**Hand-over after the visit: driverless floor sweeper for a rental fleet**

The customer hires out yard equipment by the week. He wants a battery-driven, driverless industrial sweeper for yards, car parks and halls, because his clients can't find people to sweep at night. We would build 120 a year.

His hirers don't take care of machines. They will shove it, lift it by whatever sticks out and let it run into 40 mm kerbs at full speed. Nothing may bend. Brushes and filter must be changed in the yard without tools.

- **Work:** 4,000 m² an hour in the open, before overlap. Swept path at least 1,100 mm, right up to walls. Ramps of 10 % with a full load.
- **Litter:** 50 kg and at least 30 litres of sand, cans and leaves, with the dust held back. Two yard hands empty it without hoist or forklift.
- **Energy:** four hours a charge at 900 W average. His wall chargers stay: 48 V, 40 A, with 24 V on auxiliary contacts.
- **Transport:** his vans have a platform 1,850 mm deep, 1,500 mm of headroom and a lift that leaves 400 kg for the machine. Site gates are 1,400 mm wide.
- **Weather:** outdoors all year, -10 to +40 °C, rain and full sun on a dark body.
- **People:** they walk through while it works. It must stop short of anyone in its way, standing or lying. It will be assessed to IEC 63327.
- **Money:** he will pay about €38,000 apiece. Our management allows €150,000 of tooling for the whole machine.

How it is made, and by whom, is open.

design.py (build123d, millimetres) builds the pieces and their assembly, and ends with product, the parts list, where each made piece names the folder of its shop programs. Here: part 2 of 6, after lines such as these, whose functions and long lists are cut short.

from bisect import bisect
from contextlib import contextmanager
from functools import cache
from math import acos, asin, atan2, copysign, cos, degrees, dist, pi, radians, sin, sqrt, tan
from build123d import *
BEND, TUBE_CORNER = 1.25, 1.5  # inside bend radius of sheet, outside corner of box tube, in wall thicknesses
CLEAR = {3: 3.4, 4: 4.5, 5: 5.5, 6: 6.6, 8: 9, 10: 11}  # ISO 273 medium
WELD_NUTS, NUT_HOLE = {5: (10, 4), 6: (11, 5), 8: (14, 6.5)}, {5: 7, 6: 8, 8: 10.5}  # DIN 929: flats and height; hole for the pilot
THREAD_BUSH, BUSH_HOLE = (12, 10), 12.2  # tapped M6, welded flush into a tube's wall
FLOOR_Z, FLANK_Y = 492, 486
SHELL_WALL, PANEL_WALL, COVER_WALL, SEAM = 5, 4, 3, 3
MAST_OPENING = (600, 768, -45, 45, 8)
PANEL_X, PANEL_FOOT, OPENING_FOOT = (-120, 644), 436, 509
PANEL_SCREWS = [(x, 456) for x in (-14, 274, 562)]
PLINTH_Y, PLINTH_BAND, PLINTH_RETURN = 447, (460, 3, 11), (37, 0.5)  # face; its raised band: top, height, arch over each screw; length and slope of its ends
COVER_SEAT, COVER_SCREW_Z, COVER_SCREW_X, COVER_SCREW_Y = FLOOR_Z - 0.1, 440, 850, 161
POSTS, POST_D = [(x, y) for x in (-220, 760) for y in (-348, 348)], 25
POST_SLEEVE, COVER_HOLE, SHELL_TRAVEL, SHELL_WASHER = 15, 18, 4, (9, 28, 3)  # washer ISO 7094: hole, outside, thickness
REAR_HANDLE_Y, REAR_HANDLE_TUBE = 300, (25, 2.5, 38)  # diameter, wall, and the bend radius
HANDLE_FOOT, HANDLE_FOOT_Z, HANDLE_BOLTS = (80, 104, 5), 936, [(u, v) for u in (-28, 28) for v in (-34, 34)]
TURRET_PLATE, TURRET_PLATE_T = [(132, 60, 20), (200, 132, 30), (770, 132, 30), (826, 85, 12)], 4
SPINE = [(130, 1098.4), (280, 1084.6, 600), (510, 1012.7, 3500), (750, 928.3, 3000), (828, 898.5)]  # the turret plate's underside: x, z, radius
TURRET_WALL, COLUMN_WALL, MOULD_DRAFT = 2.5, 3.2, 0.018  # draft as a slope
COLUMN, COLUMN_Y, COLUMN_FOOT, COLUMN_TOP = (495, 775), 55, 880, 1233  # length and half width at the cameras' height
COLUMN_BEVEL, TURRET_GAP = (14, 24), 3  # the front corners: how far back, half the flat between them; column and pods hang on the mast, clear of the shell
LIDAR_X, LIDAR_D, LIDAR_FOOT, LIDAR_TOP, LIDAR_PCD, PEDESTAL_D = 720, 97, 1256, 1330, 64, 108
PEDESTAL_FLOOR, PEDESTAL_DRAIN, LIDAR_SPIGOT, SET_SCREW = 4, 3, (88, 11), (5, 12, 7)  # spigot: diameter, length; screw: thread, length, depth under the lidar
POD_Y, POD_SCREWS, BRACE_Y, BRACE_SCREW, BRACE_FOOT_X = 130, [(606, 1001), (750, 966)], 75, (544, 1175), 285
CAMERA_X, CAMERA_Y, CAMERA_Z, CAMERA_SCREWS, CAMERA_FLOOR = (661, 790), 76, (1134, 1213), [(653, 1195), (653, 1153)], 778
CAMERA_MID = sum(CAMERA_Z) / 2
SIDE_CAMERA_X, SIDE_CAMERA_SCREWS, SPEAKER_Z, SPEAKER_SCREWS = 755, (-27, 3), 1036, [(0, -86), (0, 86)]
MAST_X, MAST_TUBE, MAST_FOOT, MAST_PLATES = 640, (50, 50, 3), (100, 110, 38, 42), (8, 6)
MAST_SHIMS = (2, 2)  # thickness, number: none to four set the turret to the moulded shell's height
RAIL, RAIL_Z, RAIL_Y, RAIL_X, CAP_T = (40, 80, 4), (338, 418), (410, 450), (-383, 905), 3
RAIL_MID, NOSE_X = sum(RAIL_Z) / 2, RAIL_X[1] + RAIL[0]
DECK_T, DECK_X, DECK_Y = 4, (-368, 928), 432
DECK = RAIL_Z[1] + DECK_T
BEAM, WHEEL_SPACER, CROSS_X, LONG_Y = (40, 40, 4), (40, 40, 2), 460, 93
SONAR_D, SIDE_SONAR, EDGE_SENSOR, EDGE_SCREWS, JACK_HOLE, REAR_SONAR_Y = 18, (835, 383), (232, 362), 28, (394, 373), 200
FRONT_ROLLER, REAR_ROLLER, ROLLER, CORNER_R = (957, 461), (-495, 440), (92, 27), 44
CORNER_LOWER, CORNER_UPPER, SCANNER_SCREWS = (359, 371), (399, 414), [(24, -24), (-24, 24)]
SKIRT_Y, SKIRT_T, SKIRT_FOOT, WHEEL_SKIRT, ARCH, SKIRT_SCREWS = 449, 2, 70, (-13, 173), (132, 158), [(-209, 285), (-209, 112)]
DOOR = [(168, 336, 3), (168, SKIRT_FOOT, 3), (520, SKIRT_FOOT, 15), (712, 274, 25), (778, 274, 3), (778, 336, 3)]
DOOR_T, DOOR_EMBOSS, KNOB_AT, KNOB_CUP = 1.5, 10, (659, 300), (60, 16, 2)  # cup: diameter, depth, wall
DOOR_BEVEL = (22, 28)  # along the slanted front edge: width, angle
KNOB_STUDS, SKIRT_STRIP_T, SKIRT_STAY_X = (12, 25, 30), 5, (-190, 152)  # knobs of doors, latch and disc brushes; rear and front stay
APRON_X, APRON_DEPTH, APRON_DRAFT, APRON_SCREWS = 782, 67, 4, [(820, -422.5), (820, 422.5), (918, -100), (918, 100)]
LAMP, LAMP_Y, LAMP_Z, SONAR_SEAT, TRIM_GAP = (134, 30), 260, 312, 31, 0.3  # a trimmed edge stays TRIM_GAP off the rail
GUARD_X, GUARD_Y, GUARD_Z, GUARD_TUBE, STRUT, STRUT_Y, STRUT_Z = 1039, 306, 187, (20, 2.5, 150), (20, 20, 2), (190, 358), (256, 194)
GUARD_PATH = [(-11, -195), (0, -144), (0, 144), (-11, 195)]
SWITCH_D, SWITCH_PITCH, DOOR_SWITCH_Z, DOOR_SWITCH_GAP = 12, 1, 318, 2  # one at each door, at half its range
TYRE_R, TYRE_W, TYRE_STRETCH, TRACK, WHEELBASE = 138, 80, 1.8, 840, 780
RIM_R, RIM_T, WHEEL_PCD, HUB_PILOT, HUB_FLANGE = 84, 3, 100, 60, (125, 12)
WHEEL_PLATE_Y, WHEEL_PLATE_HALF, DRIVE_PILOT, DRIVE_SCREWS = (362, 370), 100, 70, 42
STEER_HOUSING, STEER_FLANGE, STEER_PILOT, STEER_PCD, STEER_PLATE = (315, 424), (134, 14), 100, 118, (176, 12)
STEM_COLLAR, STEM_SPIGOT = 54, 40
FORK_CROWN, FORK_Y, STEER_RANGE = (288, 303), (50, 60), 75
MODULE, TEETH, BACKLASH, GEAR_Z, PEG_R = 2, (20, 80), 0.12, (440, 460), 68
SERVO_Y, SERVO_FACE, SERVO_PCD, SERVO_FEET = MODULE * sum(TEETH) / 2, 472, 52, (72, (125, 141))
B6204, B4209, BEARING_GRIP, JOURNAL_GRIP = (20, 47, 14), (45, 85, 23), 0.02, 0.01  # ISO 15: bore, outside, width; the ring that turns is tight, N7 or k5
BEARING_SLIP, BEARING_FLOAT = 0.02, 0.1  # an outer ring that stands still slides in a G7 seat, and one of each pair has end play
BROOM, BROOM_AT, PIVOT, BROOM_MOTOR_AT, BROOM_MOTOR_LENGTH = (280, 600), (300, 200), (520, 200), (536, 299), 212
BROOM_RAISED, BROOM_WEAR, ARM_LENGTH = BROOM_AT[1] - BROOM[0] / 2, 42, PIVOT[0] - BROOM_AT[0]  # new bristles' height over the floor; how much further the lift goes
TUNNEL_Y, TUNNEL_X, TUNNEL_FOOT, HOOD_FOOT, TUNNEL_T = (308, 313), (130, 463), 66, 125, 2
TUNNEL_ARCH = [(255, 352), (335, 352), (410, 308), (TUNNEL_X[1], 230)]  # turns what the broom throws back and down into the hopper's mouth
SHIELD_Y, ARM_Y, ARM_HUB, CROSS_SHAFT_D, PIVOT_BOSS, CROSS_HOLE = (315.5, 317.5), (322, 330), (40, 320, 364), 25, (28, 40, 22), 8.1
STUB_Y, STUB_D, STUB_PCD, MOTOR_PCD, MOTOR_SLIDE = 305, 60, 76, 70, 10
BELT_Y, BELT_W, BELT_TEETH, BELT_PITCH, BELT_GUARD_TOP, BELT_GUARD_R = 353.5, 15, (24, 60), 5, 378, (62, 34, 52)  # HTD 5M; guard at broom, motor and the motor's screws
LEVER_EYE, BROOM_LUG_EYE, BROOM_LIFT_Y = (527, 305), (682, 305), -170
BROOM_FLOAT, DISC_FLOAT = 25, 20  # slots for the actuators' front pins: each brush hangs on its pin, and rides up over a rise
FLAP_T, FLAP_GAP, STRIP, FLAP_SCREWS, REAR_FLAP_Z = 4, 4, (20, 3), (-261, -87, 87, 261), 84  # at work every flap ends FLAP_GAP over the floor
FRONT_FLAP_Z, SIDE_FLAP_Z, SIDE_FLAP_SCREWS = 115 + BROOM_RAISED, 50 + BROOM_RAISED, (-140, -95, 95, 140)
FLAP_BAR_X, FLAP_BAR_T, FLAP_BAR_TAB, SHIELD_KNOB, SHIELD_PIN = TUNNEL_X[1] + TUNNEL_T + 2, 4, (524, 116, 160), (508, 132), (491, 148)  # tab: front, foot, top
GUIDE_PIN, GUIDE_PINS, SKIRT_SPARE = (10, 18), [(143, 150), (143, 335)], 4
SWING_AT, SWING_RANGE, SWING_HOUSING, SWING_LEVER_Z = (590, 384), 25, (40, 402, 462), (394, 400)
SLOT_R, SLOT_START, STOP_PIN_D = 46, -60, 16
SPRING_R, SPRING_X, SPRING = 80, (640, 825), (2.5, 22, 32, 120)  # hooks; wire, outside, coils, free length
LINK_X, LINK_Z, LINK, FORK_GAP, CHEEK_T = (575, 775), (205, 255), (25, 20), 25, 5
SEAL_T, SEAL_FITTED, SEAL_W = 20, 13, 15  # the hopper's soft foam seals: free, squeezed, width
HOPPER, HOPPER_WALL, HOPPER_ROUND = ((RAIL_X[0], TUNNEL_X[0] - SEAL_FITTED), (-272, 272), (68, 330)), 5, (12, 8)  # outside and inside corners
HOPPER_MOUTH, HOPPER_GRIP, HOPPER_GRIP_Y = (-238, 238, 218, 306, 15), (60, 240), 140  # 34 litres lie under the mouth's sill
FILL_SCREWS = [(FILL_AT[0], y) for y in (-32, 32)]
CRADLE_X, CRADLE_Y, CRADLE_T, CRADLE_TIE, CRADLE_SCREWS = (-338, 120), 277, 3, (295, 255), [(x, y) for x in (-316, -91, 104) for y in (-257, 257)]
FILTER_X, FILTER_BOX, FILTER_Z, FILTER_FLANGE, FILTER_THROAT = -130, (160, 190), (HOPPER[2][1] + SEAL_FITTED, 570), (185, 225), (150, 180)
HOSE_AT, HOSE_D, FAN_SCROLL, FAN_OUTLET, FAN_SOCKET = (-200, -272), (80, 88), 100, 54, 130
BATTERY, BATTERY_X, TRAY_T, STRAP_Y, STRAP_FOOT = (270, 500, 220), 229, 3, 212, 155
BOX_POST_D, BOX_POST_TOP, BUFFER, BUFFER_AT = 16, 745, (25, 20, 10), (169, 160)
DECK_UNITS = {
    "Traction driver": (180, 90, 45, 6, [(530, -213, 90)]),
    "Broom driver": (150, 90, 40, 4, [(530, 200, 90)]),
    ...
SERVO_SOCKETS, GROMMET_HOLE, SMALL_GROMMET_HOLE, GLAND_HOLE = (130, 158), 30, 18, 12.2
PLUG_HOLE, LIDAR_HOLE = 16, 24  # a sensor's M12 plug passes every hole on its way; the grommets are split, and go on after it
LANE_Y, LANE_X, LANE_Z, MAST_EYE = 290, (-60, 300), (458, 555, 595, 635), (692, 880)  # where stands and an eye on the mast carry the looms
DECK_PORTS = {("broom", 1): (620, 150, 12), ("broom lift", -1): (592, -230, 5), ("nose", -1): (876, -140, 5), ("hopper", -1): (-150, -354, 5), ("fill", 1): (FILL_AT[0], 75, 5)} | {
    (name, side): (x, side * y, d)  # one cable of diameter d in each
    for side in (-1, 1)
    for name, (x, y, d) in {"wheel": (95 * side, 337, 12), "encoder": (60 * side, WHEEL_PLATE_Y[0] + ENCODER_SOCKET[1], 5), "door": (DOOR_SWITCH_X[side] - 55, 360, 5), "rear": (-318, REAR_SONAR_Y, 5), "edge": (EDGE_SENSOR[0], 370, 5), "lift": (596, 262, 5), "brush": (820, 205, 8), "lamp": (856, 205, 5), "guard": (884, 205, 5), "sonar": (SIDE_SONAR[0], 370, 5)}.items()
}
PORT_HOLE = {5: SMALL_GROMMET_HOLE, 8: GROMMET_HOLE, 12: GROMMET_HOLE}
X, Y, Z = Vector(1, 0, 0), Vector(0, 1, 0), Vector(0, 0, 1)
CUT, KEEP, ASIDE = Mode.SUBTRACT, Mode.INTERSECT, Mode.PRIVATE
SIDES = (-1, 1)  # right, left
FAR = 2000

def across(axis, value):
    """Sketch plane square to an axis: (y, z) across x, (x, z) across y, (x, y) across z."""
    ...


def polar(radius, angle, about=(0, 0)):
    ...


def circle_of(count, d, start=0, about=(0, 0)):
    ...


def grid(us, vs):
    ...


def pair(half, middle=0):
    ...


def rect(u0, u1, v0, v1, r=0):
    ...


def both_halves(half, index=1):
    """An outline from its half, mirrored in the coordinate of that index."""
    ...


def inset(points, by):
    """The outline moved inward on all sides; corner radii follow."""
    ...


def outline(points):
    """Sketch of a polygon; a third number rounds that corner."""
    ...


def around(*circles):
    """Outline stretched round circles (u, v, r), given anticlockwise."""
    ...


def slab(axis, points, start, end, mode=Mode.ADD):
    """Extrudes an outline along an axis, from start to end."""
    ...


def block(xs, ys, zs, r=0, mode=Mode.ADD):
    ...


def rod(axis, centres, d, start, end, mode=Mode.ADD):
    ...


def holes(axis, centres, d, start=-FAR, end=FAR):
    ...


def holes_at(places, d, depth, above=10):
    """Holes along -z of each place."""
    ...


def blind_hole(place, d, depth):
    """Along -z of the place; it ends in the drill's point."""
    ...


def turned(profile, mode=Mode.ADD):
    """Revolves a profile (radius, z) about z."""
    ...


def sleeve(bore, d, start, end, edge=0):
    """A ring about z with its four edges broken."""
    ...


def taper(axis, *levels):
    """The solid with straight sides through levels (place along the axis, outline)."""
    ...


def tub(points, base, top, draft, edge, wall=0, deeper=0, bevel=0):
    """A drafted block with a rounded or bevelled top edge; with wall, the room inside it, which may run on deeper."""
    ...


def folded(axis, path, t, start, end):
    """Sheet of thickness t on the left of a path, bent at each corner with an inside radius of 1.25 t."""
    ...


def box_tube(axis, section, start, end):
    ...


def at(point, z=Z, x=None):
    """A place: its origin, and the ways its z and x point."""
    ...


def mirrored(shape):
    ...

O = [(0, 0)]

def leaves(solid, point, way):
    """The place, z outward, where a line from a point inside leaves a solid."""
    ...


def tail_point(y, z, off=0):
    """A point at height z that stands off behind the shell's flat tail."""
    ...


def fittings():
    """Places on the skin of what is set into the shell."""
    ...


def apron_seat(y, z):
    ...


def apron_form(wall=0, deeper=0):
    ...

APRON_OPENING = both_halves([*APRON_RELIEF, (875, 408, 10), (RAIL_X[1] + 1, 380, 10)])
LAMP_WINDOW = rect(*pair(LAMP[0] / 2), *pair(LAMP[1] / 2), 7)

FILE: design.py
LAMP_FIELD, LAMP_SEAT = rect(*pair(LAMP[0] / 2 + 22), *pair(LAMP[1] / 2 + 6), 12), 1


def make_apron():
    with BuildPart() as part:
        add(apron_form())
        add(apron_form(COVER_WALL), mode=CUT)
        block((APRON_X, FAR), pair(FAR), (TRIM_GAP, FAR), mode=KEEP)
        slab("z", APRON_OPENING, 0, FAR, CUT)
        extrude([apron_seat(y, LAMP_Z) * outline(LAMP_WINDOW) for y in pair(LAMP_Y)], 8, both=True, mode=CUT)
        extrude([apron_seat(y, LAMP_Z) * outline(LAMP_FIELD) for y in pair(LAMP_Y)], LAMP_SEAT, both=True, mode=CUT)
        holes_at([apron_seat(0, LAMP_Z)], SONAR_D, 8)
        holes_at([apron_seat(0, LAMP_Z)], SONAR_SEAT, LAMP_SEAT)
        holes("z", APRON_SCREWS, 7.5)
    return part.part


def make_apron_spacer():
    with BuildPart() as part:
        sleeve(8, 12, 0, APRON_DEPTH - COVER_WALL)
    return part.part


def bent_tube(points, d, wall, radius):
    with BuildPart() as part:
        with BuildLine() as path:
            FilletPolyline(*points, radius=radius)
        with BuildSketch(Plane(points[0], z_dir=Vector(points[1]) - Vector(points[0]))):
            Circle(d / 2)
            Circle(d / 2 - wall, mode=CUT)
        sweep(path=path.wire())
    return part.part


HANDLE_OFF = HANDLE_FOOT[2] + REAR_HANDLE_TUBE[0] / 2
REAR_HANDLE_PATH = [*(tail_point(0, z, HANDLE_OFF) for z in (957, 1038)), Vector(-520, 0, 1061), Vector(-599, 0, 933), *(tail_point(0, z, HANDLE_OFF) for z in (834, 925))]


def make_rear_handle():
    return bent_tube(REAR_HANDLE_PATH, *REAR_HANDLE_TUBE)


def make_handle_foot():
    width, length, thick = HANDLE_FOOT
    with BuildPart() as part:
        block(pair(width / 2), pair(length / 2), (0, thick), 8)
        holes("z", HANDLE_BOLTS, CLEAR[6])
    return part.part


def make_handle_backing():  # its tail spreads the handle's moment down the shell's wall
    half = HANDLE_FOOT[0] / 2
    with BuildPart() as part:
        slab("z", both_halves([(22, -230, 15), (half, -50, 30), (half, 44, 8)], 0), 0, 6)
        holes("z", HANDLE_BOLTS, 6)
    return part.part


# ---------------------------------------------------------------- turret
def roof(over=TURRET_PLATE_T):
    """All that lies under the turret plate's top face, or under the height over the spine that is given."""
    return slab("y", inset([*SPINE, (SPINE[-1][0], 800), (SPINE[0][0], 800)], -over), -200, 200, ASIDE)


def make_turret_plate():
    with BuildPart() as plan:
        slab("z", both_halves(TURRET_PLATE), 850, FAR)
        slab("z", rect(*MAST_OPENING), 0, FAR, CUT)
        add(roof(0), mode=KEEP)
    with BuildPart() as part:
        add([Solid.thicken(face, TURRET_PLATE_T) for face in plan.faces() if face.normal_at().Z > 0.5])
        holes_at(fittings()["plate"], CLEAR[5], 5)
    return part.part


def column_seat(z):
    """On the middle of the column's front face."""
    return at((COLUMN[1] + (CAMERA_MID - z) * MOULD_DRAFT, 0, z), (1, 0, MOULD_DRAFT))


@cache
def column_form(wall=0):
    back, flat = COLUMN_BEVEL
    plan = both_halves([(COLUMN[0], COLUMN_Y, 9), (COLUMN[1] - back, COLUMN_Y, 8), (COLUMN[1], flat, 8)])
    with BuildPart() as part:
        add(tub(inset(plan, (COLUMN_FOOT - CAMERA_MID) * MOULD_DRAFT), COLUMN_FOOT, COLUMN_TOP, degrees(atan2(MOULD_DRAFT, 1)), 6, wall))
        slab("y", inset([(400, 1202), (524, 1202), (622, 1264), (400, 1264)], -wall), -FAR, FAR, CUT)
    return part.part


SPEAKER = column_seat(SPEAKER_Z)
COLUMN_PILOTS, CAMERA_LEAD = [*POD_SCREWS, BRACE_SCREW, *CAMERA_SCREWS], (SIDE_CAMERA_X - 12, CAMERA_MID)
HAND_HOLE = [(520, 1035, 8), (725, 1000, 8), (725, 1060, 8), (692, 1095, 8), (530, 1095, 8)]  # behind each pod
CAMERA_PORT, CAMERA_WINDOW = at((COLUMN[1], 0, CAMERA_MID), X), rect(*pair(38), *pair(17), 5)
GRILLE = [(y + 3.5 * (k % 2), 1010 + 7 * k) for k in range(15) for y in (-5.25, 1.75)]


def column_windows():
    """The hand holes and the camera's window, each drafted along the way that it faces."""
    hand = lambda side: taper("y", (side * (COLUMN_Y - 10), HAND_HOLE), (side * (COLUMN_Y + 50), inset(HAND_HOLE, -60 * MOULD_DRAFT)))
    return [*((hand(side), Y * side) for side in SIDES), (CAMERA_PORT * taper("z", (-15, CAMERA_WINDOW), (45, inset(CAMERA_WINDOW, -60 * MOULD_DRAFT))), X)]


def column_moulding():
    with BuildPart() as part:
        add(column_form())
        add([column_form(COLUMN_WALL), roof(TURRET_PLATE_T + TURRET_GAP), *(window for window, _ in column_windows())], mode=CUT)
    return part.part


def make_turret_column():
    with BuildPart() as part:
        add(column_moulding())
        holes("y", COLUMN_PILOTS, 3.3)
        holes("y", [CAMERA_LEAD], PLUG_HOLE)
        holes("x", GRILLE, 4, LIDAR_X)
        holes_at([SPEAKER * Pos(*spot) for spot in SPEAKER_SCREWS], CLEAR[4], 6)
        holes("z", circle_of(3, LIDAR_PCD, 0, (LIDAR_X, 0)), CLEAR[6], COLUMN_TOP - 5)
        holes("z", [(LIDAR_X, 0)], LIDAR_HOLE, COLUMN_TOP - 5)
    return part.part


def make_screw_block():  # cemented inside the column behind each pilot hole
    with BuildPart() as part:
        sleeve(3.3, 12, 0, 8)
    return part.part


POD_LEVELS = [
    (COLUMN_Y, [(492, 870), (492, 1082), (517, 1103), (590, 1103), (598, 1110), (707, 1110, 45), (745, 1078, 60), (761, 1000, 200), (763, 870)]),
    (POD_Y - 18, [(494, 875), (494, 1050), (535, 1096), (606, 1094), (614, 1096), (706, 1094, 35), (735, 1064, 50), (750, 990, 200), (757, 875)]),
    (POD_Y, [(496, 880), (496, 1036), (541, 1079), (608, 1074), (616, 1074), (702, 1067, 20), (721, 1046, 40), (735, 985, 200), (748, 880)]),
]
TURRET_SEAT = COLUMN_Y + 6  # under the heads of the pods' screws
POD_FIELD = (11, 5)  # sunk in its face: rim, depth


def wells(centres, d, start, end):
    """Drafted screw wells along y, d across at the screw's seat."""
    r = lambda y: d / 2 + (y - TURRET_SEAT) * MOULD_DRAFT
    return [Solid.make_cone(r(start), r(end), end - start, Plane((x, start, z), z_dir=Y)) for x, z in centres]


def pod_field(wall=0):
    (rim, depth), face = POD_FIELD, POD_LEVELS[-1][1]
    return taper("y", (POD_Y, inset(face, rim - 1.4 * wall)), (POD_Y - depth - wall, inset(face, rim + depth - 0.4 * wall)))


@cache
def pod_room():
    (back, rim), (knee, waist), (_, face) = POD_LEVELS
    with BuildPart() as part:
        add(taper("y", (back, inset(rim, TURRET_WALL)), (knee, inset(waist, TURRET_WALL + 0.5)), (POD_Y - TURRET_WALL, inset(face, TURRET_WALL))))
        add(pod_field(TURRET_WALL), mode=CUT)
        add(wells(POD_SCREWS, 14, COLUMN_Y - 1, POD_Y), mode=CUT)
    return part.part


def column_flank():
    """All that lies inboard of the column's left face."""
    return slab("x", both_halves([(COLUMN_Y + (CAMERA_MID - z) * MOULD_DRAFT, z) for z in (800, 1300)], 0), 0, FAR, ASIDE)


@cache
def make_left_pod():
    with BuildPart() as part:
        add(taper("y", *POD_LEVELS))
        add(pod_room(), mode=CUT)
        add(pod_field(), mode=CUT)
        add([roof(TURRET_PLATE_T + TURRET_GAP), column_flank(), *wells(POD_SCREWS, 9.5, TURRET_SEAT, POD_Y + 1)], mode=CUT)
        holes("y", POD_SCREWS, CLEAR[4])
    return part.part


def make_right_pod():
    return mirrored(make_left_pod())


BRACE_WING = [(262, 1152), (264, 1166), (305, 1192), (563, 1198), (575, 1187), (575, 1149), (510, 1127), (451, 1157)]
BRACE_LEG, BRACE_VENT = [(208, 1040), (326, 1040), (326, 1108), (416, 1167), (416, 1180), (304, 1180), (304, 1143), (208, 1086)], (366, 22)


@cache
def brace_form(wall=0):
    """The left half, or with wall the room in it."""
    drafted = lambda points, y, bevel=0: (y, inset(points, wall + y * MOULD_DRAFT + bevel))
    with BuildPart() as part:
        add(taper("y", drafted(BRACE_WING, 0), drafted(BRACE_WING, BRACE_Y - 6), drafted(BRACE_WING, BRACE_Y - wall, 4 - wall / 2)))
        add(taper("y", drafted(BRACE_LEG, 0), drafted(BRACE_LEG, 50 - wall)))
        if wall:
            add(wells([BRACE_SCREW], 16, 0, BRACE_Y), mode=CUT)
    return part.part


def brace_notch():
    with BuildPart() as part:
        add(column_flank())
        slab("z", [(0, -FAR), (COLUMN[0] - 2 - FAR * MOULD_DRAFT, -FAR), (COLUMN[0] - 2 + FAR * MOULD_DRAFT, FAR), (0, FAR)], 0, FAR, CUT)
    return part.part


@cache
def brace_moulding():
    with BuildPart() as part:
        add(brace_form())
        add([brace_form(TURRET_WALL), brace_notch(), roof(), *wells([BRACE_SCREW], 11, COLUMN_Y + 3, BRACE_Y + 1)], mode=CUT)
        holes("y", [BRACE_SCREW], CLEAR[4])
    return part.part


def make_left_brace():
    with BuildPart() as part:
        add(brace_moulding())
        holes("z", [BRACE_VENT], 22, 1115, 1152)
    return part.part


def make_right_brace():
    return mirrored(make_left_brace())


def camera_outline(by=0):
    (low, high), y, cut = CAMERA_Z, CAMERA_Y, 9
    return inset(both_halves([(y - cut, low), (y, low + cut), (y, high - cut), (y - cut, high)], 0), by)


def make_camera_housing():
    rear, front = CAMERA_X
    with BuildPart() as part:
        add(taper("x", (rear, camera_outline(9)), (rear + 16, camera_outline()), (front, camera_outline())))
        slab("x", camera_outline(TURRET_WALL), rear + 17, COLUMN[1] - 6, CUT)
        for x, z in CAMERA_SCREWS:
            slab("y", [(x - 6, z - 6, 5), (rear + 2, z - 6), (rear + 2, z + 6), (x - 6, z + 6, 5)], *pair(COLUMN_Y + 3))
        add(column_form(-0.15), mode=CUT)
        holes("y", CAMERA_SCREWS, CLEAR[4])
        add(taper("x", (CAMERA_FLOOR, camera_outline(7)), (front, camera_outline(4))), mode=CUT)
        extrude(CAMERA_PORT * outline(CAMERA_WINDOW), 10, both=True, mode=CUT)
        holes("x", [(y, CAMERA_MID) for y in pair(62)], 3.4, COLUMN[1] - 10)
        holes("y", [(SIDE_CAMERA_X + u, CAMERA_MID) for u in SIDE_CAMERA_SCREWS], CLEAR[4])
        holes("y", [CAMERA_LEAD], PLUG_HOLE)
    return part.part


PEDESTAL_RIM, PEDESTAL_STEP = around((0, 0, LIDAR_D / 2), (20, 0, 61)), 8  # the rim is lower at the rear


def make_lidar_pedestal():
    """A cup, screwed from above to the mast's head. The lidar's foot drops into it."""
    height, r, bore = LIDAR_FOOT - COLUMN_TOP, PEDESTAL_D / 2, LIDAR_SPIGOT[0] / 2
    with BuildPart() as part:
        turned([(LIDAR_HOLE / 2, 0), (r, 0), (r, height - 4), (r - 4, height), (bore + 0.5, height), (bore, height - 0.5), (bore, PEDESTAL_FLOOR), (LIDAR_HOLE / 2, PEDESTAL_FLOOR)])
        add(block(pair(r + 1), pair(r + 1), (height - PEDESTAL_STEP, height), mode=ASIDE) - slab("z", PEDESTAL_RIM, 0, height, ASIDE), mode=CUT)
        holes("z", circle_of(3, LIDAR_PCD), CLEAR[6])
        holes("y", [(0, height - SET_SCREW[2])], SET_SCREW[0])
        holes("y", [(0, PEDESTAL_FLOOR + 2)], PEDESTAL_DRAIN)
    return part.part


SPIGOT_R, DIMPLE = LIDAR_SPIGOT[0] / 2 - 0.05, (5.5, 1.5)
DIMPLES = [at((0, side * SPIGOT_R, -SET_SCREW[2]), Y * side) for side in SIDES]


def make_lidar_foot():
    """Screwed to the lidar on the bench. Two set screws in its dimples clock it and keep it down"""
    with BuildPart() as part:
        sleeve(LIDAR_HOLE, 2 * SPIGOT_R, -LIDAR_SPIGOT[1], 0, 0.5)
        holes("z", circle_of(3, LIDAR_PCD), CLEAR[6])
        for spot in DIMPLES:
            blind_hole(spot, *DIMPLE)
    return part.part


MAST_Z = (DECK + MAST_SHIMS[0] * MAST_SHIMS[1] + MAST_PLATES[0], COLUMN_TOP - COLUMN_WALL - MAST_PLATES[1])  # the mast and all on it
MAST_SCREWS = grid(pair(MAST_FOOT[2], MAST_X), pair(MAST_FOOT[3]))


def make_mast():
    with BuildPart() as part:
        box_tube("z", MAST_TUBE, *MAST_Z)
    return part.part


def mast_plate(thick):
    with BuildPart() as part:
        block(pair(MAST_FOOT[0] / 2, MAST_X), pair(MAST_FOOT[1] / 2), (0, thick), 8)
        holes("z", [*MAST_SCREWS, (MAST_X, 0)], CLEAR[8])
    return part.part


def make_mast_foot():
    return mast_plate(MAST_PLATES[0])


def make_mast_shim():
    return mast_plate(MAST_SHIMS[0])


def roof_seal_place():
    return leaves(roof(0), (MAST_EYE[0], 0, 850), Z) * Pos(0, 0, -4)


def make_roof_seal():
    """One half of the foam plug that closes the roof round mast and cables."""
    (rear, front, _, half, r), tube = MAST_OPENING, MAST_TUBE[0] / 2 - 1
    along = lambda x: (x - roof_seal_place().position.X) / Plane(roof_seal_place()).z_dir.Z
    with BuildPart() as part:
        slab("z", [(along(rear) - 2, 0), (along(front) + 2, 0), (along(front) + 2, half + 2, r), (along(rear) - 2, half + 2, r)], *pair(SEAL_T / 2))
        block(pair(tube + 1, along(MAST_X)), pair(tube), pair(SEAL_T), 4, CUT)
        block(pair(13, along(MAST_EYE[0])), pair(9.5), pair(SEAL_T), 9, CUT)
    return part.part


def make_mast_head():
    with BuildPart() as part:
        block((MAST_X - 32, LIDAR_X + 41), pair(38), (MAST_Z[1], MAST_Z[1] + MAST_PLATES[1]), 8)
        holes("z", circle_of(3, LIDAR_PCD, 0, (LIDAR_X, 0)), 6)
        holes("z", [(LIDAR_X, 0)], LIDAR_HOLE)
    return part.part


def make_mast_eye():
    x = MAST_EYE[0]
    with BuildPart() as part:
        slab("z", both_halves([(MAST_X + MAST_TUBE[0] / 2, 20), (x + 21, 20, 15)]), -DECK_T, 0)
        holes("z", [(x, 0)], GROMMET_HOLE)
    return part.part


# ---------------------------------------------------------------- skirts, doors, guards
SKIRT_FLANGE_SCREWS = (145, 19)  # from the skirt's middle, in from its face


def make_wheel_skirt():
    """Face on y = 0, about its own middle."""
    half, (centre, r) = WHEEL_SKIRT[1], ARCH
    with BuildPart() as part:
        folded("x", [(0, SKIRT_FOOT), (0, RAIL_Z[0]), (-32, RAIL_Z[0])], SKIRT_T, -half, half)
        slab("y", [(-r, 0), (r, 0), (r, centre + r, r), (-r, centre + r, r)], -5, 5, CUT)
        holes("z", [(x, -SKIRT_FLANGE_SCREWS[1]) for x in pair(SKIRT_FLANGE_SCREWS[0])], 7.5)
    return part.part


def make_skirt_strip():
    with BuildPart() as part:
        slab("y", rect(-220, -174, SKIRT_FOOT + 10, 320, 3), *pair(SKIRT_STRIP_T / 2))
        holes("y", SKIRT_SCREWS, 5)
    return part.part


def skirt_stay(behind):
    """Hangs from the rail's inner face, and backs the skirt beside the wheel arch"""
    y, toe, foot = RAIL_Y[0], SKIRT_Y - behind - 0.5, SKIRT_FOOT + 15
    with BuildPart() as part:
        slab("x", [(y - 25, 385, 10), (y - 25, 325, 20), (toe - 12, foot, 4), (toe, foot, 3), (toe, 170, 4), (y, 325), (y, 385)], -2, 2)
    return part.part


def make_front_skirt_stay():
    return skirt_stay(SKIRT_T)


def make_rear_skirt_stay():
    return skirt_stay(SKIRT_T + SKIRT_STRIP_T)


@cache
def make_left_rear_skirt():
    front, rear = WHEEL_SKIRT[0] - WHEEL_SKIRT[1] - 2, -394
    with BuildPart() as part:
        folded("z", [(front, SKIRT_Y), (rear, SKIRT_Y), (rear, 330)], SKIRT_T, SKIRT_FOOT, RAIL_Z[0] - 1)
        slab("y", [(-FAR, 305), (rear + 8, 305), (-233, SKIRT_FOOT), (-FAR, SKIRT_FOOT)], 0, FAR, CUT)
        holes("y", SKIRT_SCREWS, CLEAR[5])
    return part.part


def make_right_rear_skirt():
    return mirrored(make_left_rear_skirt())


def door_form(y):
    """All that lies behind the left door's face at y, with the raised wedge and the bevel."""
    foot = [(250, 92, 20), (392, 92, 25), (590, 312, 25), (300, 312, 20)]
    top = [(340, 114, 6), (378, 114, 8), (536, 290, 8), (490, 290, 6)]
    (width, angle), (x, z, _), knee = DOOR_BEVEL, *DOOR[2:4]
    ahead = [(2 * x - knee[0], 2 * z - knee[1]), knee, (900, knee[1]), (900, 2 * z - knee[1])]
    crease = width + (SKIRT_Y - y) * tan(radians(angle / 2))
    with BuildPart() as part:
        block((100, 850), (y - 60, y), (0, 400))
        add(taper("y", (y, foot), (y + DOOR_EMBOSS, top)))
        add(taper("y", (y, inset(ahead, -crease)), (y - (crease + 12) * tan(radians(angle)), inset(ahead, 12))), mode=CUT)
    return part.part


@cache
def make_left_door():
    with BuildPart() as part:
        slab("y", DOOR, 0, FAR)
        add(door_form(SKIRT_Y), mode=KEEP)
        add(door_form(SKIRT_Y - DOOR_T), mode=CUT)
        holes("y", [KNOB_AT], KNOB_CUP[0] - 2 * KNOB_CUP[2])
    return part.part


def make_right_door():
    return mirrored(make_left_door())


def make_knob_cup():
    d, depth, wall = KNOB_CUP
    with BuildPart() as part:
        turned([(4, 0), (d / 2, 0), (d / 2, depth), (d / 2 - wall, depth), (d / 2 - wall, wall), (4, wall)])
    return part.part


def make_guard_bar():
    return bent_tube([Vector(*p) for p in GUARD_PATH], *GUARD_TUBE)


def make_guard_carrier():
    with BuildPart() as part:
        box_tube("y", STRUT, -128, 128)
    return part.part


STRUT_RUN = GUARD_X - GUARD_TUBE[0] / 2 - STRUT[0] - RAIL_X[1]
STRUT_FALL = degrees(atan2(STRUT_Z[0] - STRUT_Z[1], STRUT_RUN))
HANGER_SCREWS, HANGER_T = grid(pair(60), (352, 402)), 8


def make_guard_strut():
    length, skew = STRUT_RUN / cos(radians(STRUT_FALL)), STRUT[1] * tan(radians(STRUT_FALL))
    with BuildPart() as part:
        box_tube("x", STRUT, -20, length + 20)
        slab("y", [(skew, -STRUT[1]), (length + skew, -STRUT[1]), (length - skew, STRUT[1]), (-skew, STRUT[1])], -FAR, FAR, KEEP)
        holes("z", [(length - 28, 0)], 5, -FAR, 0)  # drain
    return part.part


def make_guard_hanger():
    with BuildPart() as part:
        slab("x", rect(-100, 100, STRUT_Z[0] - 15, 413, 5), *pair(HANGER_T / 2))
        holes("x", [(LAMP_Y - sum(STRUT_Y) / 2, LAMP_Z)], 20)  # for the lamp's lead
        holes("x", HANGER_SCREWS, CLEAR[6])
    return part.part


# ---------------------------------------------------------------- welded frame
def unit_place(x, y, heading, z=DECK):
    return Pos(x, y, z) * Rot(0, 0, heading)


def unit_screws(units, beyond):
    """Two screws on each unit's long axis, that far beyond its ends."""
    return [polar(s * (length / 2 + beyond), heading, (x, y)) for length, *_, spots in units.values() for x, y, heading in spots for s in SIDES]


def mirror_pairs(points):
    return [(x, s * y) for s in SIDES for x, y in points]


STRAP_BOLTS = grid(pair(STRAP_FOOT, BATTERY_X), pair(STRAP_Y))
SERVO_BOLTS = grid(pair(SERVO_FEET[0], WHEELBASE), SERVO_FEET[1])
STEER_SCREWS = circle_of(6, STEER_PCD, 0, (WHEELBASE, 0))
DECK_PINS = mirror_pairs([polar(SLOT_R, SLOT_START, SWING_AT)])

def make_deck():
    with BuildPart() as part:
        slab("z", both_halves([(DECK_X[0], DECK_Y, 5), (DECK_X[1] - 35, DECK_Y, 5), (DECK_X[1], DECK_Y - 35, 5)]), RAIL_Z[1], DECK)
        block(pair(FILTER_BOX[0] + 0.2, FILTER_X), pair(FILTER_BOX[1] + 0.2), (0, FAR), mode=CUT)
        holes("z", [(WHEELBASE, 0)], STEER_PILOT + 0.3)
        holes("z", STEER_SCREWS, CLEAR[8])
        holes("z", mirror_pairs([SWING_AT]), SWING_HOUSING[0] + 0.2)
        holes("z", DECK_PINS, STOP_PIN_D + 0.2)
        for x, y, d in DECK_PORTS.values():
            holes("z", [(x, y)], PORT_HOLE[d])
        holes("z", [HOSE_AT], HOSE_D[0] - 4)
        holes("z", MAST_SCREWS, NUT_HOLE[8])
        holes("z", [*CRADLE_SCREWS, *SERVO_BOLTS], NUT_HOLE[6])
        holes("z", unit_screws(DECK_UNITS, 9) + FILL_SCREWS, 4)
    return part.part


SKIRT_BOLTS = mirror_pairs([(x, SKIRT_Y - SKIRT_FLANGE_SCREWS[1]) for x in pair(SKIRT_FLANGE_SCREWS[0], WHEEL_SKIRT[0])])
HANGER_BOLTS = [(middle + y, z) for middle in pair(sum(STRUT_Y) / 2) for y, z in HANGER_SCREWS]


def make_side_rail():
    level = lambda p: (p[0], p[1] - RAIL_MID)
    with BuildPart() as part:
        box_tube("x", RAIL, RAIL_X[0] + CAP_T, RAIL_X[1] - CAP_T)
        holes("y", [level(SIDE_SONAR), level(EDGE_SENSOR)], SONAR_D)
        holes("y", [level(JACK_HOLE)], 22)
        holes("y", [level((x, EDGE_SENSOR[1])) for x in pair(EDGE_SCREWS, EDGE_SENSOR[0])], CLEAR[5])
        bushes = [*((x, 0) for x in pair(SKIRT_FLANGE_SCREWS[0], WHEEL_SKIRT[0])), *((APRON_SCREWS[1][0], y) for y in pair(sum(RAIL_Y) / 2 - APRON_SCREWS[1][1]))]
        holes("z", bushes, BUSH_HOLE, -FAR, -RAIL[1] / 4)  # it serves both sides, and the spare hole drains it
    return part.part


def make_front_rail():
    with BuildPart() as part:
        box_tube("y", RAIL, *pair(RAIL_Y[0] - CAP_T))
        holes("x", [(y, z - RAIL_MID) for y, z in HANGER_BOLTS], BUSH_HOLE, -FAR, 0)
        holes("z", [(x - RAIL_X[1] - RAIL[0] / 2, y) for x, y in APRON_SCREWS[2:]], BUSH_HOLE, -FAR, 0)
    return part.part


def make_rear_rail():
    with BuildPart() as part:
        box_tube("y", RAIL, *pair(RAIL_Y[0]))
        holes("x", [(y, 0) for y in pair(REAR_SONAR_Y)], SONAR_D)
    return part.part


def make_thread_bush():
    with BuildPart() as part:
        sleeve(6, THREAD_BUSH[0], -THREAD_BUSH[1], 0)
    return part.part


def make_rail_cap():
    with BuildPart() as part:
        block(pair(RAIL[0] / 2), pair(RAIL[1] / 2), (0, CAP_T), TUBE_CORNER * RAIL[2])
        holes("z", O, 4.5)  # vent
    return part.part


def make_cross_tube():
    with BuildPart() as part:
        box_tube("y", BEAM, *pair(RAIL_Y[0]))
        holes("z", O, 4.5, -FAR, 0)  # vent
    return part.part


def make_long_tube():
    tips = [(x, y - copysign(LONG_Y, y)) for x, y in unit_screws({"Fuse box": DECK_UNITS["Fuse box"]}, 9)]
    with BuildPart() as part:
        box_tube("x", BEAM, CROSS_X + BEAM[0] / 2, RAIL_X[1])
        holes("z", tips, 5)  # vents, and room for the tip of a screw on either side
    return part.part


def make_steering_plate():
    """Doubles the deck between the long tubes, and leads a blow on the front wheel into them."""
    length, thick = STEER_PLATE
    with BuildPart() as part:
        block(pair(length / 2), pair(LONG_Y - BEAM[0] / 2), (0, thick))
        holes("z", O, STEER_PILOT + 1)
        holes("z", circle_of(6, STEER_PCD), CLEAR[8])
    return part.part


def make_wheel_spacer():
    with BuildPart() as part:
        box_tube("x", WHEEL_SPACER, *pair(WHEEL_PLATE_HALF - 10))
    return part.part


DRIVE_TAPS = grid(pair(DRIVE_SCREWS), pair(DRIVE_SCREWS))


def make_wheel_plate():
    with BuildPart() as part:
        top = RAIL_Z[1] - TYRE_R
        slab("y", both_halves([(60, -60, 15), (WHEEL_PLATE_HALF, top - 90, 30), (WHEEL_PLATE_HALF, top)], 0), *pair((WHEEL_PLATE_Y[1] - WHEEL_PLATE_Y[0]) / 2))
        holes("y", O, DRIVE_PILOT + 0.4)
        holes("y", DRIVE_TAPS, CLEAR[8])
    return part.part


def make_side_plate():
    r, (x, z), front = BROOM[0] / 2 + 5, BROOM_AT, TUNNEL_X[1] + TUNNEL_T
    low, high = pair(35, PIVOT[1])
    with BuildPart() as part:
        edge = [(front, HOOD_FOOT), (front, low, 2), (552, low, 20), (552, high, 20), (464, high, 20), (425, 310, 30), (425, RAIL_Z[1])]
        slab("y", [(TUNNEL_X[0], HOOD_FOOT), *edge, (TUNNEL_X[0], RAIL_Z[1])], *pair((TUNNEL_Y[1] - TUNNEL_Y[0]) / 2))
        slab("y", [(x - r, 0), (x + r, 0), (x + r, z + r, r), (x - r, z + r, r)], -FAR, FAR, CUT)  # the broom slides out here
        holes("y", [PIVOT], PIVOT_BOSS[1] + 0.2)
        holes("y", GUIDE_PINS, GUIDE_PIN[0] + 0.2)
    return part.part


def make_guide_pin():
    with BuildPart() as part:
        rod("z", O, GUIDE_PIN[0], 0, GUIDE_PIN[1])
        chamfer(part.edges().sort_by(Axis.Z)[-1], 1)
    return part.part


def make_pivot_boss(stock=0):
    """Both are bored in one line after welding."""
    bore, d, length = PIVOT_BOSS
    end = lambda z, way: [(bore / 2 - stock, z + way * (stock + 0.5)), (bore / 2 + 0.5, z), (d / 2 - 0.5, z), (d / 2, z + way / 2)]
    with BuildPart() as part:
        turned(end(0, 1) + end(length, -1)[::-1])
    return part.part


def make_bulkhead():
    with BuildPart() as part:
        slab("x", rect(*pair(TUNNEL_Y[0]), TUNNEL_FOOT, RAIL_Z[1]), TUNNEL_X[0], TUNNEL_X[0] + TUNNEL_T)
        slab("x", rect(*HOPPER_MOUTH), HOPPER[0][1] - HOPPER_ROUND[0], FAR, CUT)
        holes("x", [(y, REAR_FLAP_Z) for y in FLAP_SCREWS], NUT_HOLE[5])
        holes("x", [(y, CRADLE_TIE[1]) for y in pair(CRADLE_TIE[0])], 7.5)
    return part.part


def make_tunnel_hood():
    with BuildPart() as part:
        folded("y", [*((TUNNEL_X[0] + u, HOPPER_MOUTH[3]) for u in (TUNNEL_T, 20)), *TUNNEL_ARCH, (TUNNEL_X[1], HOOD_FOOT)], TUNNEL_T, *pair(TUNNEL_Y[0]))
    return part.part


def make_sill():
    rear, front, top = PANEL_X[0] + 18, PANEL_X[1] - 18, PLINTH_BAND[0] - 5
    with BuildPart() as part:
        slab("y", [(rear, RAIL_Z[1]), (front, RAIL_Z[1]), (front, top, 4), (rear, top, 4)], -2.5, 2.5)
        rod("y", PANEL_SCREWS, 2 * PLINTH_BAND[2] - 6, -2.5, 2.5)
        holes("y", PANEL_SCREWS, 5)
    return part.part


def make_cover_lug():  # stands on the rail behind a cover's skirt
    with BuildPart() as part:
        slab("z", [(-21.6, -12), (10, -12, 4), (10, 12, 4), (-21.6, 12)], -5, 0)
        holes("z", O, 5)
    return part.part


POST_TOP = FLOOR_Z + SHELL_WALL + 0.8 * FLAP_T  # the pad is squeezed by a fifth


def make_shell_post():
    r, neck, seat, top = POST_D / 2, POST_SLEEVE / 2, COVER_SEAT - COVER_WALL - DECK, POST_TOP - DECK
    with BuildPart() as part:
        turned([(0, 0), (r, 0), (r, seat), (neck, seat), (neck, top - 0.5), (neck - 0.5, top), (0, top)])
        blind_tap(at((0, 0, top)), 8, 16)
    return part.part


def make_box_post():
    height = BOX_POST_TOP - DECK
    with BuildPart() as part:
        rod("z", O, BOX_POST_D, 0, height)
        blind_tap(at((0, 0, height)), 6, 12)
    return part.part


def make_loom_stand():
    with BuildPart() as part:
        slab("x", both_halves([(28, DECK), (22, LANE_Z[-1] + 22, 15)], 0), *pair(DECK_T / 2))
        holes("x", [(0, z) for z in LANE_Z], GROMMET_HOLE)
    return part.part


PITCH = {3: 0.5, 4: 0.7, 5: 0.8, 6: 1, 8: 1.25, 10: 1.5, 16: 2, 20: 2.5}  # ISO 261 coarse


def blind_tap(place, d, depth):
    """A thread that deep, over a core hole three pitches deeper that ends in the drill's point."""
    core, floor = round(d - PITCH[d] + 0.01, 1) / 2, depth + 3 * PITCH[d]
    add(place * turned([(0, 0), (d / 2, 0), (d / 2, -depth), (core, -depth), (core, -floor), (0, -floor - core * tan(radians(31)))], ASIDE), mode=CUT)


def corner_plate(front, span, upper):
    """The left one, about its middle plane; turned over, it is the right one."""
    centre, faces = FRONT_ROLLER if front else REAR_ROLLER, pair((span[1] - span[0]) / 2)
    with BuildPart() as part:
        if front:
            slab("z", around((NOSE_X + 2, 388, 10), (*centre, CORNER_R), (868, RAIL_Y[1] + 2, 10)), *faces)
            slab("z", [(0, 0), (NOSE_X, 0), (NOSE_X, RAIL_Y[0]), (RAIL_X[1], RAIL_Y[0]), (RAIL_X[1], RAIL_Y[1]), (0, RAIL_Y[1])], *faces, CUT)
        else:
            slab("z", around((RAIL_X[0], sum(RAIL_Y) / 2, RAIL[0] / 2), (*centre, CORNER_R)), *faces)
            block((RAIL_X[0], 0), (0, FAR), faces, mode=CUT)
        holes("z", [centre], 10 if upper else 12.8)
        if upper:
            holes("z", [(centre[0] + u, centre[1] + v) for u, v in SCANNER_SCREWS], 4)
    return part.part


def make_front_corner_top():
    return corner_plate(True, CORNER_UPPER, True)


def make_front_corner_bottom():
    return corner_plate(True, CORNER_LOWER, False)


def make_rear_corner_top():
    return corner_plate(False, CORNER_UPPER, True)


def make_rear_corner_bottom():
    return corner_plate(False, CORNER_LOWER, False)


def corner_cheek(length):
    with BuildPart() as part:
        slab("y", rect(*pair(length / 2), CORNER_LOWER[1], CORNER_UPPER[0]), -4, 4)
    return part.part


def make_front_corner_cheek():
    return corner_cheek(22)


def make_rear_corner_cheek():
    return corner_cheek(60)


def hanging_lug(point, hole):
    x, z = point
    with BuildPart() as part:
        slab("y", [(x - 18, RAIL_Z[0]), (x - 18, z - 18, 10), (x + 18, z - 18, 10), (x + 18, RAIL_Z[0])], -3, 3)
        holes("y", [point], hole)
    return part.part


def make_door_lug():
    return hanging_lug(KNOB_AT, 6)


def make_switch_lug():
    return hanging_lug((0, DOOR_SWITCH_Z), SWITCH_D + 0.3)


def make_deck_pin():  # swing stop
    with BuildPart() as part:
        rod("z", O, STOP_PIN_D, SWING_LEVER_Z[0] - 4, DECK)
    return part.part


def make_swing_rib():  # takes a disc unit's tipping moment back to the cross tube
    rear, front, top = CROSS_X - BEAM[0] / 2, SWING_AT[0] - SWING_HOUSING[0] / 2, SWING_HOUSING[2] - 4
    with BuildPart() as part:
        slab("y", [(rear, DECK), (front, DECK), (front, top), (front - 20, top, 20), (rear, DECK + 10, 4)], -2.5, 2.5)
    return part.part


def make_spring_anchor():
    x, z = SPRING_X[1], sum(SWING_LEVER_Z) / 2 - 1.5
    with BuildPart() as part:
        folded("y", [(x - 8, z), (x + 20, z), (x + 20, RAIL_Z[1])], 3, *pair(8.3))
        slab("x", both_halves([(8.3, z + 9), (25, RAIL_Z[1] - 4), (25, RAIL_Z[1])], 0), x + 17, x + 20)
        holes("z", [(x + 1, 0)], 5)
    return part.part


def make_steering_stop():
    with BuildPart() as part:
        block(pair(6), pair(6), (0, 16))
    return part.part


# ---------------------------------------------------------------- wheels and steering
RIM_INSIDE = [(HUB_PILOT / 2 + 0.25, RIM_T), (RIM_R - RIM_T, RIM_T, 6), (RIM_R - RIM_T, 33, 9), (RIM_R + 6, 42)]


def make_rim_half():
    """Two, back to back, clamp a tyre."""
    (r0, _), _, (_, knee, _), (r1, z1) = RIM_INSIDE
    lip = RIM_T / sqrt(2)
    with BuildPart() as part:
        turned([*RIM_INSIDE, (r1 + lip, z1 - lip), (RIM_R, knee - RIM_T * tan(radians(22.5)), 6), (RIM_R, 0, 9), (r0, 0)])
        holes("z", circle_of(6, WHEEL_PCD), CLEAR[10])
    return part.part


KEYS = {14: (5, 5, 3, 2.3), 20: (6, 6, 3.5, 2.8), 25: (8, 7, 4, 3.3)}  # DIN 6885 by shaft: width, height, depth in shaft, depth in hub


def hub_keyway(d):
    block((0, d / 2 + KEYS[d][3]), pair(KEYS[d][0] / 2), pair(FAR), mode=CUT)


def key_shape(d, middle, length, mode=Mode.ADD):
    """A round-ended key, or its seat, on the +x side of a shaft along z."""
    width, height, depth, _ = KEYS[d]
    slab("x", rect(*pair(width / 2), *pair(length / 2, middle), width / 2), d / 2 - depth, d / 2 - depth + height, mode)


REAR_HUB = (-40, 8)  # along the axle, from the wheel's middle


def make_rear_hub():
    (low, high), r, back, pilot = REAR_HUB, HUB_FLANGE[0] / 2, -RIM_T - HUB_FLANGE[1], HUB_PILOT / 2
    with BuildPart() as part:
        turned([(13, low), (24, low), (25, low + 1), (25, back), (r, back), (r, -RIM_T), (pilot, -RIM_T), (pilot, high - 1), (pilot - 1, high), (12.5, high), (12.5, low + 0.5)])
        hub_keyway(25)
        holes("z", circle_of(6, WHEEL_PCD), 10)
    return part.part


def make_front_hub():
    half, r, back, pilot, seat = TYRE_W / 2, HUB_FLANGE[0] / 2, -RIM_T - HUB_FLANGE[1], HUB_PILOT / 2, (B6204[1] - BEARING_GRIP) / 2
    with BuildPart() as part:
        end = [(pilot, half - 1), (pilot - 1, half), (seat + 0.5, half), (seat, half - 0.5), (seat, half - B6204[2]), (20, half - B6204[2])]
        turned([(pilot, back), (r, back), (r, -RIM_T), (pilot, -RIM_T), *both_halves(end)])
        holes("z", circle_of(6, WHEEL_PCD), 10)
    return part.part


def threaded_end(d, start, end):
    """Profile of a thread with its relief and chamfer, from a shoulder to the axis."""
    r, p = d / 2, PITCH[d]
    return [(r - 0.75 * p, start), (r - 0.75 * p, start + 1.5 * p), (r, start + 1.5 * p), (r, end - 0.75 * p), (r - 0.75 * p, end), (0, end)]


def make_front_axle():
    with BuildPart() as part:
        turned(both_halves([(9.99, FORK_Y[1] - 1.5), (9.5, FORK_Y[1] - 1), *threaded_end(16, FORK_Y[1] - 1, FORK_Y[1] + 25)]))
    return part.part


def spacer(bore, d, length):
    with BuildPart() as part:
        sleeve(bore, d, 0, length, 0.3)
    return part.part


def make_hub_spacer():
    return spacer(20.2, 27, TYRE_W - 2 * B6204[2])


def make_axle_sleeve():
    return spacer(20.2, 27, FORK_Y[0] - TYRE_W / 2)


def make_fork_leg():
    with BuildPart() as part:
        slab("y", both_halves([(26, TYRE_R - 26, 22), (42, FORK_CROWN[0])], 0), *pair((FORK_Y[1] - FORK_Y[0]) / 2))
        holes("y", [(0, TYRE_R)], 20.3)
    return part.part


def make_fork_crown():
    with BuildPart() as part:
        block(pair(48), pair(FORK_Y[1] + 8), FORK_CROWN, 8)
        holes("z", O, STEM_SPIGOT + 0.3)
    return part.part


STEM_KEY = (442, 25)  # middle, length


def make_steering_stem():
    (low, high), r, top = STEER_HOUSING, (B4209[0] + JOURNAL_GRIP) / 2, GEAR_Z[1] - 1
    with BuildPart() as part:
        turned([(0, FORK_CROWN[0] + 2), (STEM_SPIGOT / 2, FORK_CROWN[0] + 2), (STEM_SPIGOT / 2, FORK_CROWN[1]), (STEM_COLLAR / 2, FORK_CROWN[1]), (STEM_COLLAR / 2, low), (r, low), (r, high - 2), (r - 1, high - 1), (12.49, high - 1), (12.49, top - 0.5), (12, top), *threaded_end(20, top, top + 28)])
        key_shape(25, *STEM_KEY, CUT)
    return part.part


def make_steering_housing():
    (low, high), seat, width, r, flange = STEER_HOUSING, (B4209[1] + BEARING_SLIP) / 2, B4209[2], STEER_PILOT / 2, STEER_FLANGE[0] / 2
    face, step = RAIL_Z[1] - STEER_PLATE[1], high - width - BEARING_FLOAT
    with BuildPart() as part:
        outside = [(r - 1, low), (r, low + 1), (r, face - STEER_FLANGE[1]), (flange, face - STEER_FLANGE[1]), (flange, face), (r, face), (r, high - 1), (r - 1, high)]
        turned([*outside, (seat + 0.5, high), (seat, high - 0.5), (seat, step), (seat - 4, step), (seat - 4, low + width), (seat, low + width), (seat, low + 0.5), (seat + 0.5, low)])
        holes("z", circle_of(6, STEER_PCD), 8)
    return part.part


def make_stem_spacer():
    return spacer(B4209[0] + 0.2, STEM_COLLAR - 1, STEER_HOUSING[1] - STEER_HOUSING[0] - 2 * B4209[2])


def gear_outline(teeth):
    """Involute teeth of 20 degrees, the first on +x."""
    pitch = MODULE * teeth / 2
    base, tip, root = pitch * cos(radians(20)), pitch + MODULE, pitch - 1.25 * MODULE
    unrolled = lambda r: tan(acos(base / r)) - acos(base / r)
    half = lambda r: degrees((pi * MODULE / 2 - BACKLASH) / (2 * pitch) + unrolled(pitch) - unrolled(max(r, base)))
    start, edges = max(base, root), []
    for k in range(teeth):
        a, b = 360 * k / teeth, 360 * (k + 1) / teeth
        for s in SIDES:
            edges.append(Edge.make_three_point_arc(*(polar(r, a + s * half(r)) for r in (start, (start + tip) / 2, tip))))
            if root < start:
                edges.append(Edge.make_line(polar(root, a + s * half(root)), polar(start, a + s * half(start))))
        edges += [Edge.make_line(polar(tip, a - half(tip)), polar(tip, a + half(tip))), Edge.make_line(polar(root, a + half(root)), polar(root, b - half(root)))]
    return Face(Wire(edges))


def make_steering_gear():
    with BuildPart() as part:
        extrude(across("z", GEAR_Z[0]) * gear_outline(TEETH[1]), GEAR_Z[1] - GEAR_Z[0], dir=Z)
        rod("z", O, STEM_COLLAR, STEER_HOUSING[1], GEAR_Z[0])
        turned([(0, STEER_HOUSING[1]), (13, STEER_HOUSING[1]), (12.5, STEER_HOUSING[1] + 0.5), (12.5, FAR), (0, FAR)], CUT)
        hub_keyway(25)
        holes("z", [(-PEG_R, 0)], 8)  # for a screw whose head meets the stops
    return part.part


PINION_Z, PINION_SEAT = (GEAR_Z[0] - 2, GEAR_Z[1] + 2), SERVO_FACE - 5  # teeth; the shaft's shoulder


def make_steering_pinion():
    with BuildPart() as part:
        extrude(across("z", PINION_Z[0]) * gear_outline(TEETH[0]), PINION_Z[1] - PINION_Z[0], dir=Z)
        rod("z", O, 26, PINION_Z[1], PINION_SEAT)
        turned([(0, 0), (7, 0), (7, PINION_SEAT - 0.5), (7.5, PINION_SEAT), (0, PINION_SEAT)], CUT)
        hub_keyway(14)
    return part.part


def hat(half, foot, top, t, span):
    """A bridge on the deck: half its inside width, half its length over the feet, height of its top face."""
    folded("y", [(-foot, DECK), (-half, DECK), (-half, top - t), (half, top - t), (half, DECK), (foot, DECK)], t, *span)


def make_servo_bracket():
    with BuildPart() as part:
        hat(48, SERVO_FEET[0] + 11, SERVO_FACE, 4, (SERVO_Y - 30, SERVO_FEET[1][1] + 10))
        holes("z", [(0, SERVO_Y)], 40.3)
        holes("z", circle_of(4, SERVO_PCD, 45, (0, SERVO_Y)), CLEAR[5])
        holes("z", grid(pair(SERVO_FEET[0]), SERVO_FEET[1]), 7.5)  # wide, to set the backlash
    return part.part


def make_end_washer():
    with BuildPart() as part:
        sleeve(CLEAR[6], 28, 0, 3)
    return part.part


# ---------------------------------------------------------------- broom unit, drawn raised
BELT_SLOPE = degrees(atan2(BROOM_MOTOR_AT[1] - BROOM_AT[1], BROOM_MOTOR_AT[0] - BROOM_AT[0]))
BELT_SPAN = dist(BROOM_AT, BROOM_MOTOR_AT)
GUARD_POSTS = (105, 165)  # along the belt's centre line
STUB_SCREWS, MOTOR_SCREWS = circle_of(3, STUB_PCD, 90, BROOM_AT), circle_of(4, MOTOR_PCD, BELT_SLOPE + 45, BROOM_MOTOR_AT)


def arm_angle(drop):
    """How far the arms turn to lower the broom by drop."""
    return degrees(asin(drop / ARM_LENGTH))


def arm_plate(*circles):
    slab("y", around((*BROOM_AT, BELT_GUARD_R[0] + 2), (*PIVOT, 32), *circles), *pair((ARM_Y[1] - ARM_Y[0]) / 2))
    holes("y", [BROOM_AT], STUB_D + 0.3)
    holes("y", [PIVOT], ARM_HUB[0] + 0.2)
    holes("y", STUB_SCREWS, 6)


def make_idler_arm():
    with BuildPart() as part:
        arm_plate()
    return part.part


def make_drive_arm():
    with BuildPart() as part:
        arm_plate((*BROOM_MOTOR_AT, BELT_GUARD_R[2] + 2))  # it is the belt guard's back
        holes("y", [polar(u, BELT_SLOPE, BROOM_AT) for u in GUARD_POSTS], 6)
        holes("y", [BROOM_MOTOR_AT], 38)
        with BuildSketch(Plane.XZ):  # the motor slides in these to tension the belt
            with Locations(*MOTOR_SCREWS):
                SlotCenterToCenter(MOTOR_SLIDE, CLEAR[6], rotation=BELT_SLOPE)
        extrude(amount=10, both=True, mode=CUT)
    return part.part


def make_broom_shield():
    """Closes the side plate's opening. The stub housing lifts it by the top of its slot."""
    (x, z), (nose, _, tab), r = BROOM_AT, FLAP_BAR_TAB, STUB_D / 2 + 2
    foot, top, front = SIDE_FLAP_Z - STRIP[0] / 2, RAIL_Z[1] - SKIRT_SPARE - 1, TUNNEL_X[1]
    reach = PIVOT[0] - sqrt(ARM_LENGTH**2 - (BROOM_RAISED + BROOM_WEAR) ** 2)
    with BuildPart() as part:
        slab("y", [(TUNNEL_X[0], foot, 5), (nose - 30, foot, 20), (nose, foot + 18, 10), (nose, tab, 10), (front, tab, 5), (front, top, 150), (TUNNEL_X[0], top, 5)], *pair((SHIELD_Y[1] - SHIELD_Y[0]) / 2))
        slab("y", [(x - r, 0), (reach + r, 0), (reach + r, z - 30, r), (x + r + 1, z + STUB_D / 2, r), (x - r, z + STUB_D / 2, r)], -FAR, FAR, CUT)
        for u, v in GUIDE_PINS:
            slab("y", rect(*pair(GUIDE_PIN[0] / 2 + 0.25, u), v - SKIRT_SPARE - GUIDE_PIN[0] / 2, v + BROOM_RAISED + GUIDE_PIN[0] / 2, 4), -FAR, FAR, CUT)
        holes("y", [(x + u, SIDE_FLAP_Z) for u in SIDE_FLAP_SCREWS], CLEAR[5])
        holes("y", [SHIELD_KNOB], CLEAR[6])
        holes("y", [SHIELD_PIN], GUIDE_PIN[0] + 0.4)
    return part.part


def make_flap_bar():
    """Carries the front flap between the shields."""
    (front, foot, top), y, faces = FLAP_BAR_TAB, SHIELD_Y[0], (FLAP_BAR_X, FLAP_BAR_X + FLAP_BAR_T)
    with BuildPart() as part:
        folded("z", [(front, y), (FLAP_BAR_X, y), (FLAP_BAR_X, -y), (front, -y)], FLAP_BAR_T, foot, top)
        slab("x", rect(*pair(BROOM[1] / 2 + 3), top, FRONT_FLAP_Z + 22), *faces)
        slab("x", both_halves([(y - 25, foot), (y - 45, top, 8)], 0), *faces, CUT)  # litter passes under it
        holes("x", [(v, FRONT_FLAP_Z) for v in FLAP_SCREWS], 5)
        holes("y", [SHIELD_KNOB], 6)
        holes("y", [SHIELD_PIN], GUIDE_PIN[0] + 0.2)
    return part.part


def make_arm_hub():
    with BuildPart() as part:
        sleeve(CROSS_SHAFT_D + 0.1, ARM_HUB[0], *pair((ARM_HUB[2] - ARM_HUB[1]) / 2), 0.5)
        holes("x", O, CROSS_HOLE)  # drilled after welding, in a jig that holds the arm by its far hole
    return part.part


HUB_PLACES = (*pair((ARM_HUB[1] + ARM_HUB[2]) / 2), BROOM_LIFT_Y)


def make_cross_shaft():  # bright bar, h9
    with BuildPart() as part:
        rod("y", O, CROSS_SHAFT_D, *pair(ARM_HUB[2] - 2))
        chamfer(part.edges().filter_by(GeomType.CIRCLE), 1)
        holes("x", [(y, 0) for y in HUB_PLACES], CROSS_HOLE)
    return part.part


def cheek(points, small=(), large=()):
    """One side of a fork, with holes for actuator pins and link pins."""
    slab("y", points, *pair(CHEEK_T / 2))
    for centres, d in ((small, 6.2), (large, 12.2)):
        if centres:
            holes("y", centres, d)


def float_slot(rear, front, length):
    """For an actuator's front pin: it runs on from there, in line with the actuator."""
    way = (Vector(*front) - Vector(*rear)).normalized()
    extrude(Plane.XZ * at(front, Z, way) * outline(rect(-3, length + 3, -3.15, 3.15, 3)), 10, both=True, mode=CUT)


def make_lift_lever():
    with BuildPart() as part:
        cheek(around((*PIVOT, 28), (*LEVER_EYE, 11), (LEVER_EYE[0] - BROOM_FLOAT, LEVER_EYE[1], 11)))
        float_slot(BROOM_LUG_EYE, LEVER_EYE, BROOM_FLOAT)
        holes("y", [PIVOT], ARM_HUB[0] + 0.2)
    return part.part


def make_actuator_lug():
    x, z = BROOM_LUG_EYE
    with BuildPart() as part:
        cheek([(x - 11, RAIL_Z[1]), (x - 11, z - 11, 10), (x + 11, z - 11, 10), (x + 60, RAIL_Z[1])], [BROOM_LUG_EYE])
    return part.part


STUB_HOUSING, STUB_END, STUB_HEX, STUB_KEY = 36, 58, (32, -30, -3.5), (48, 14)  # from the housing's inner face
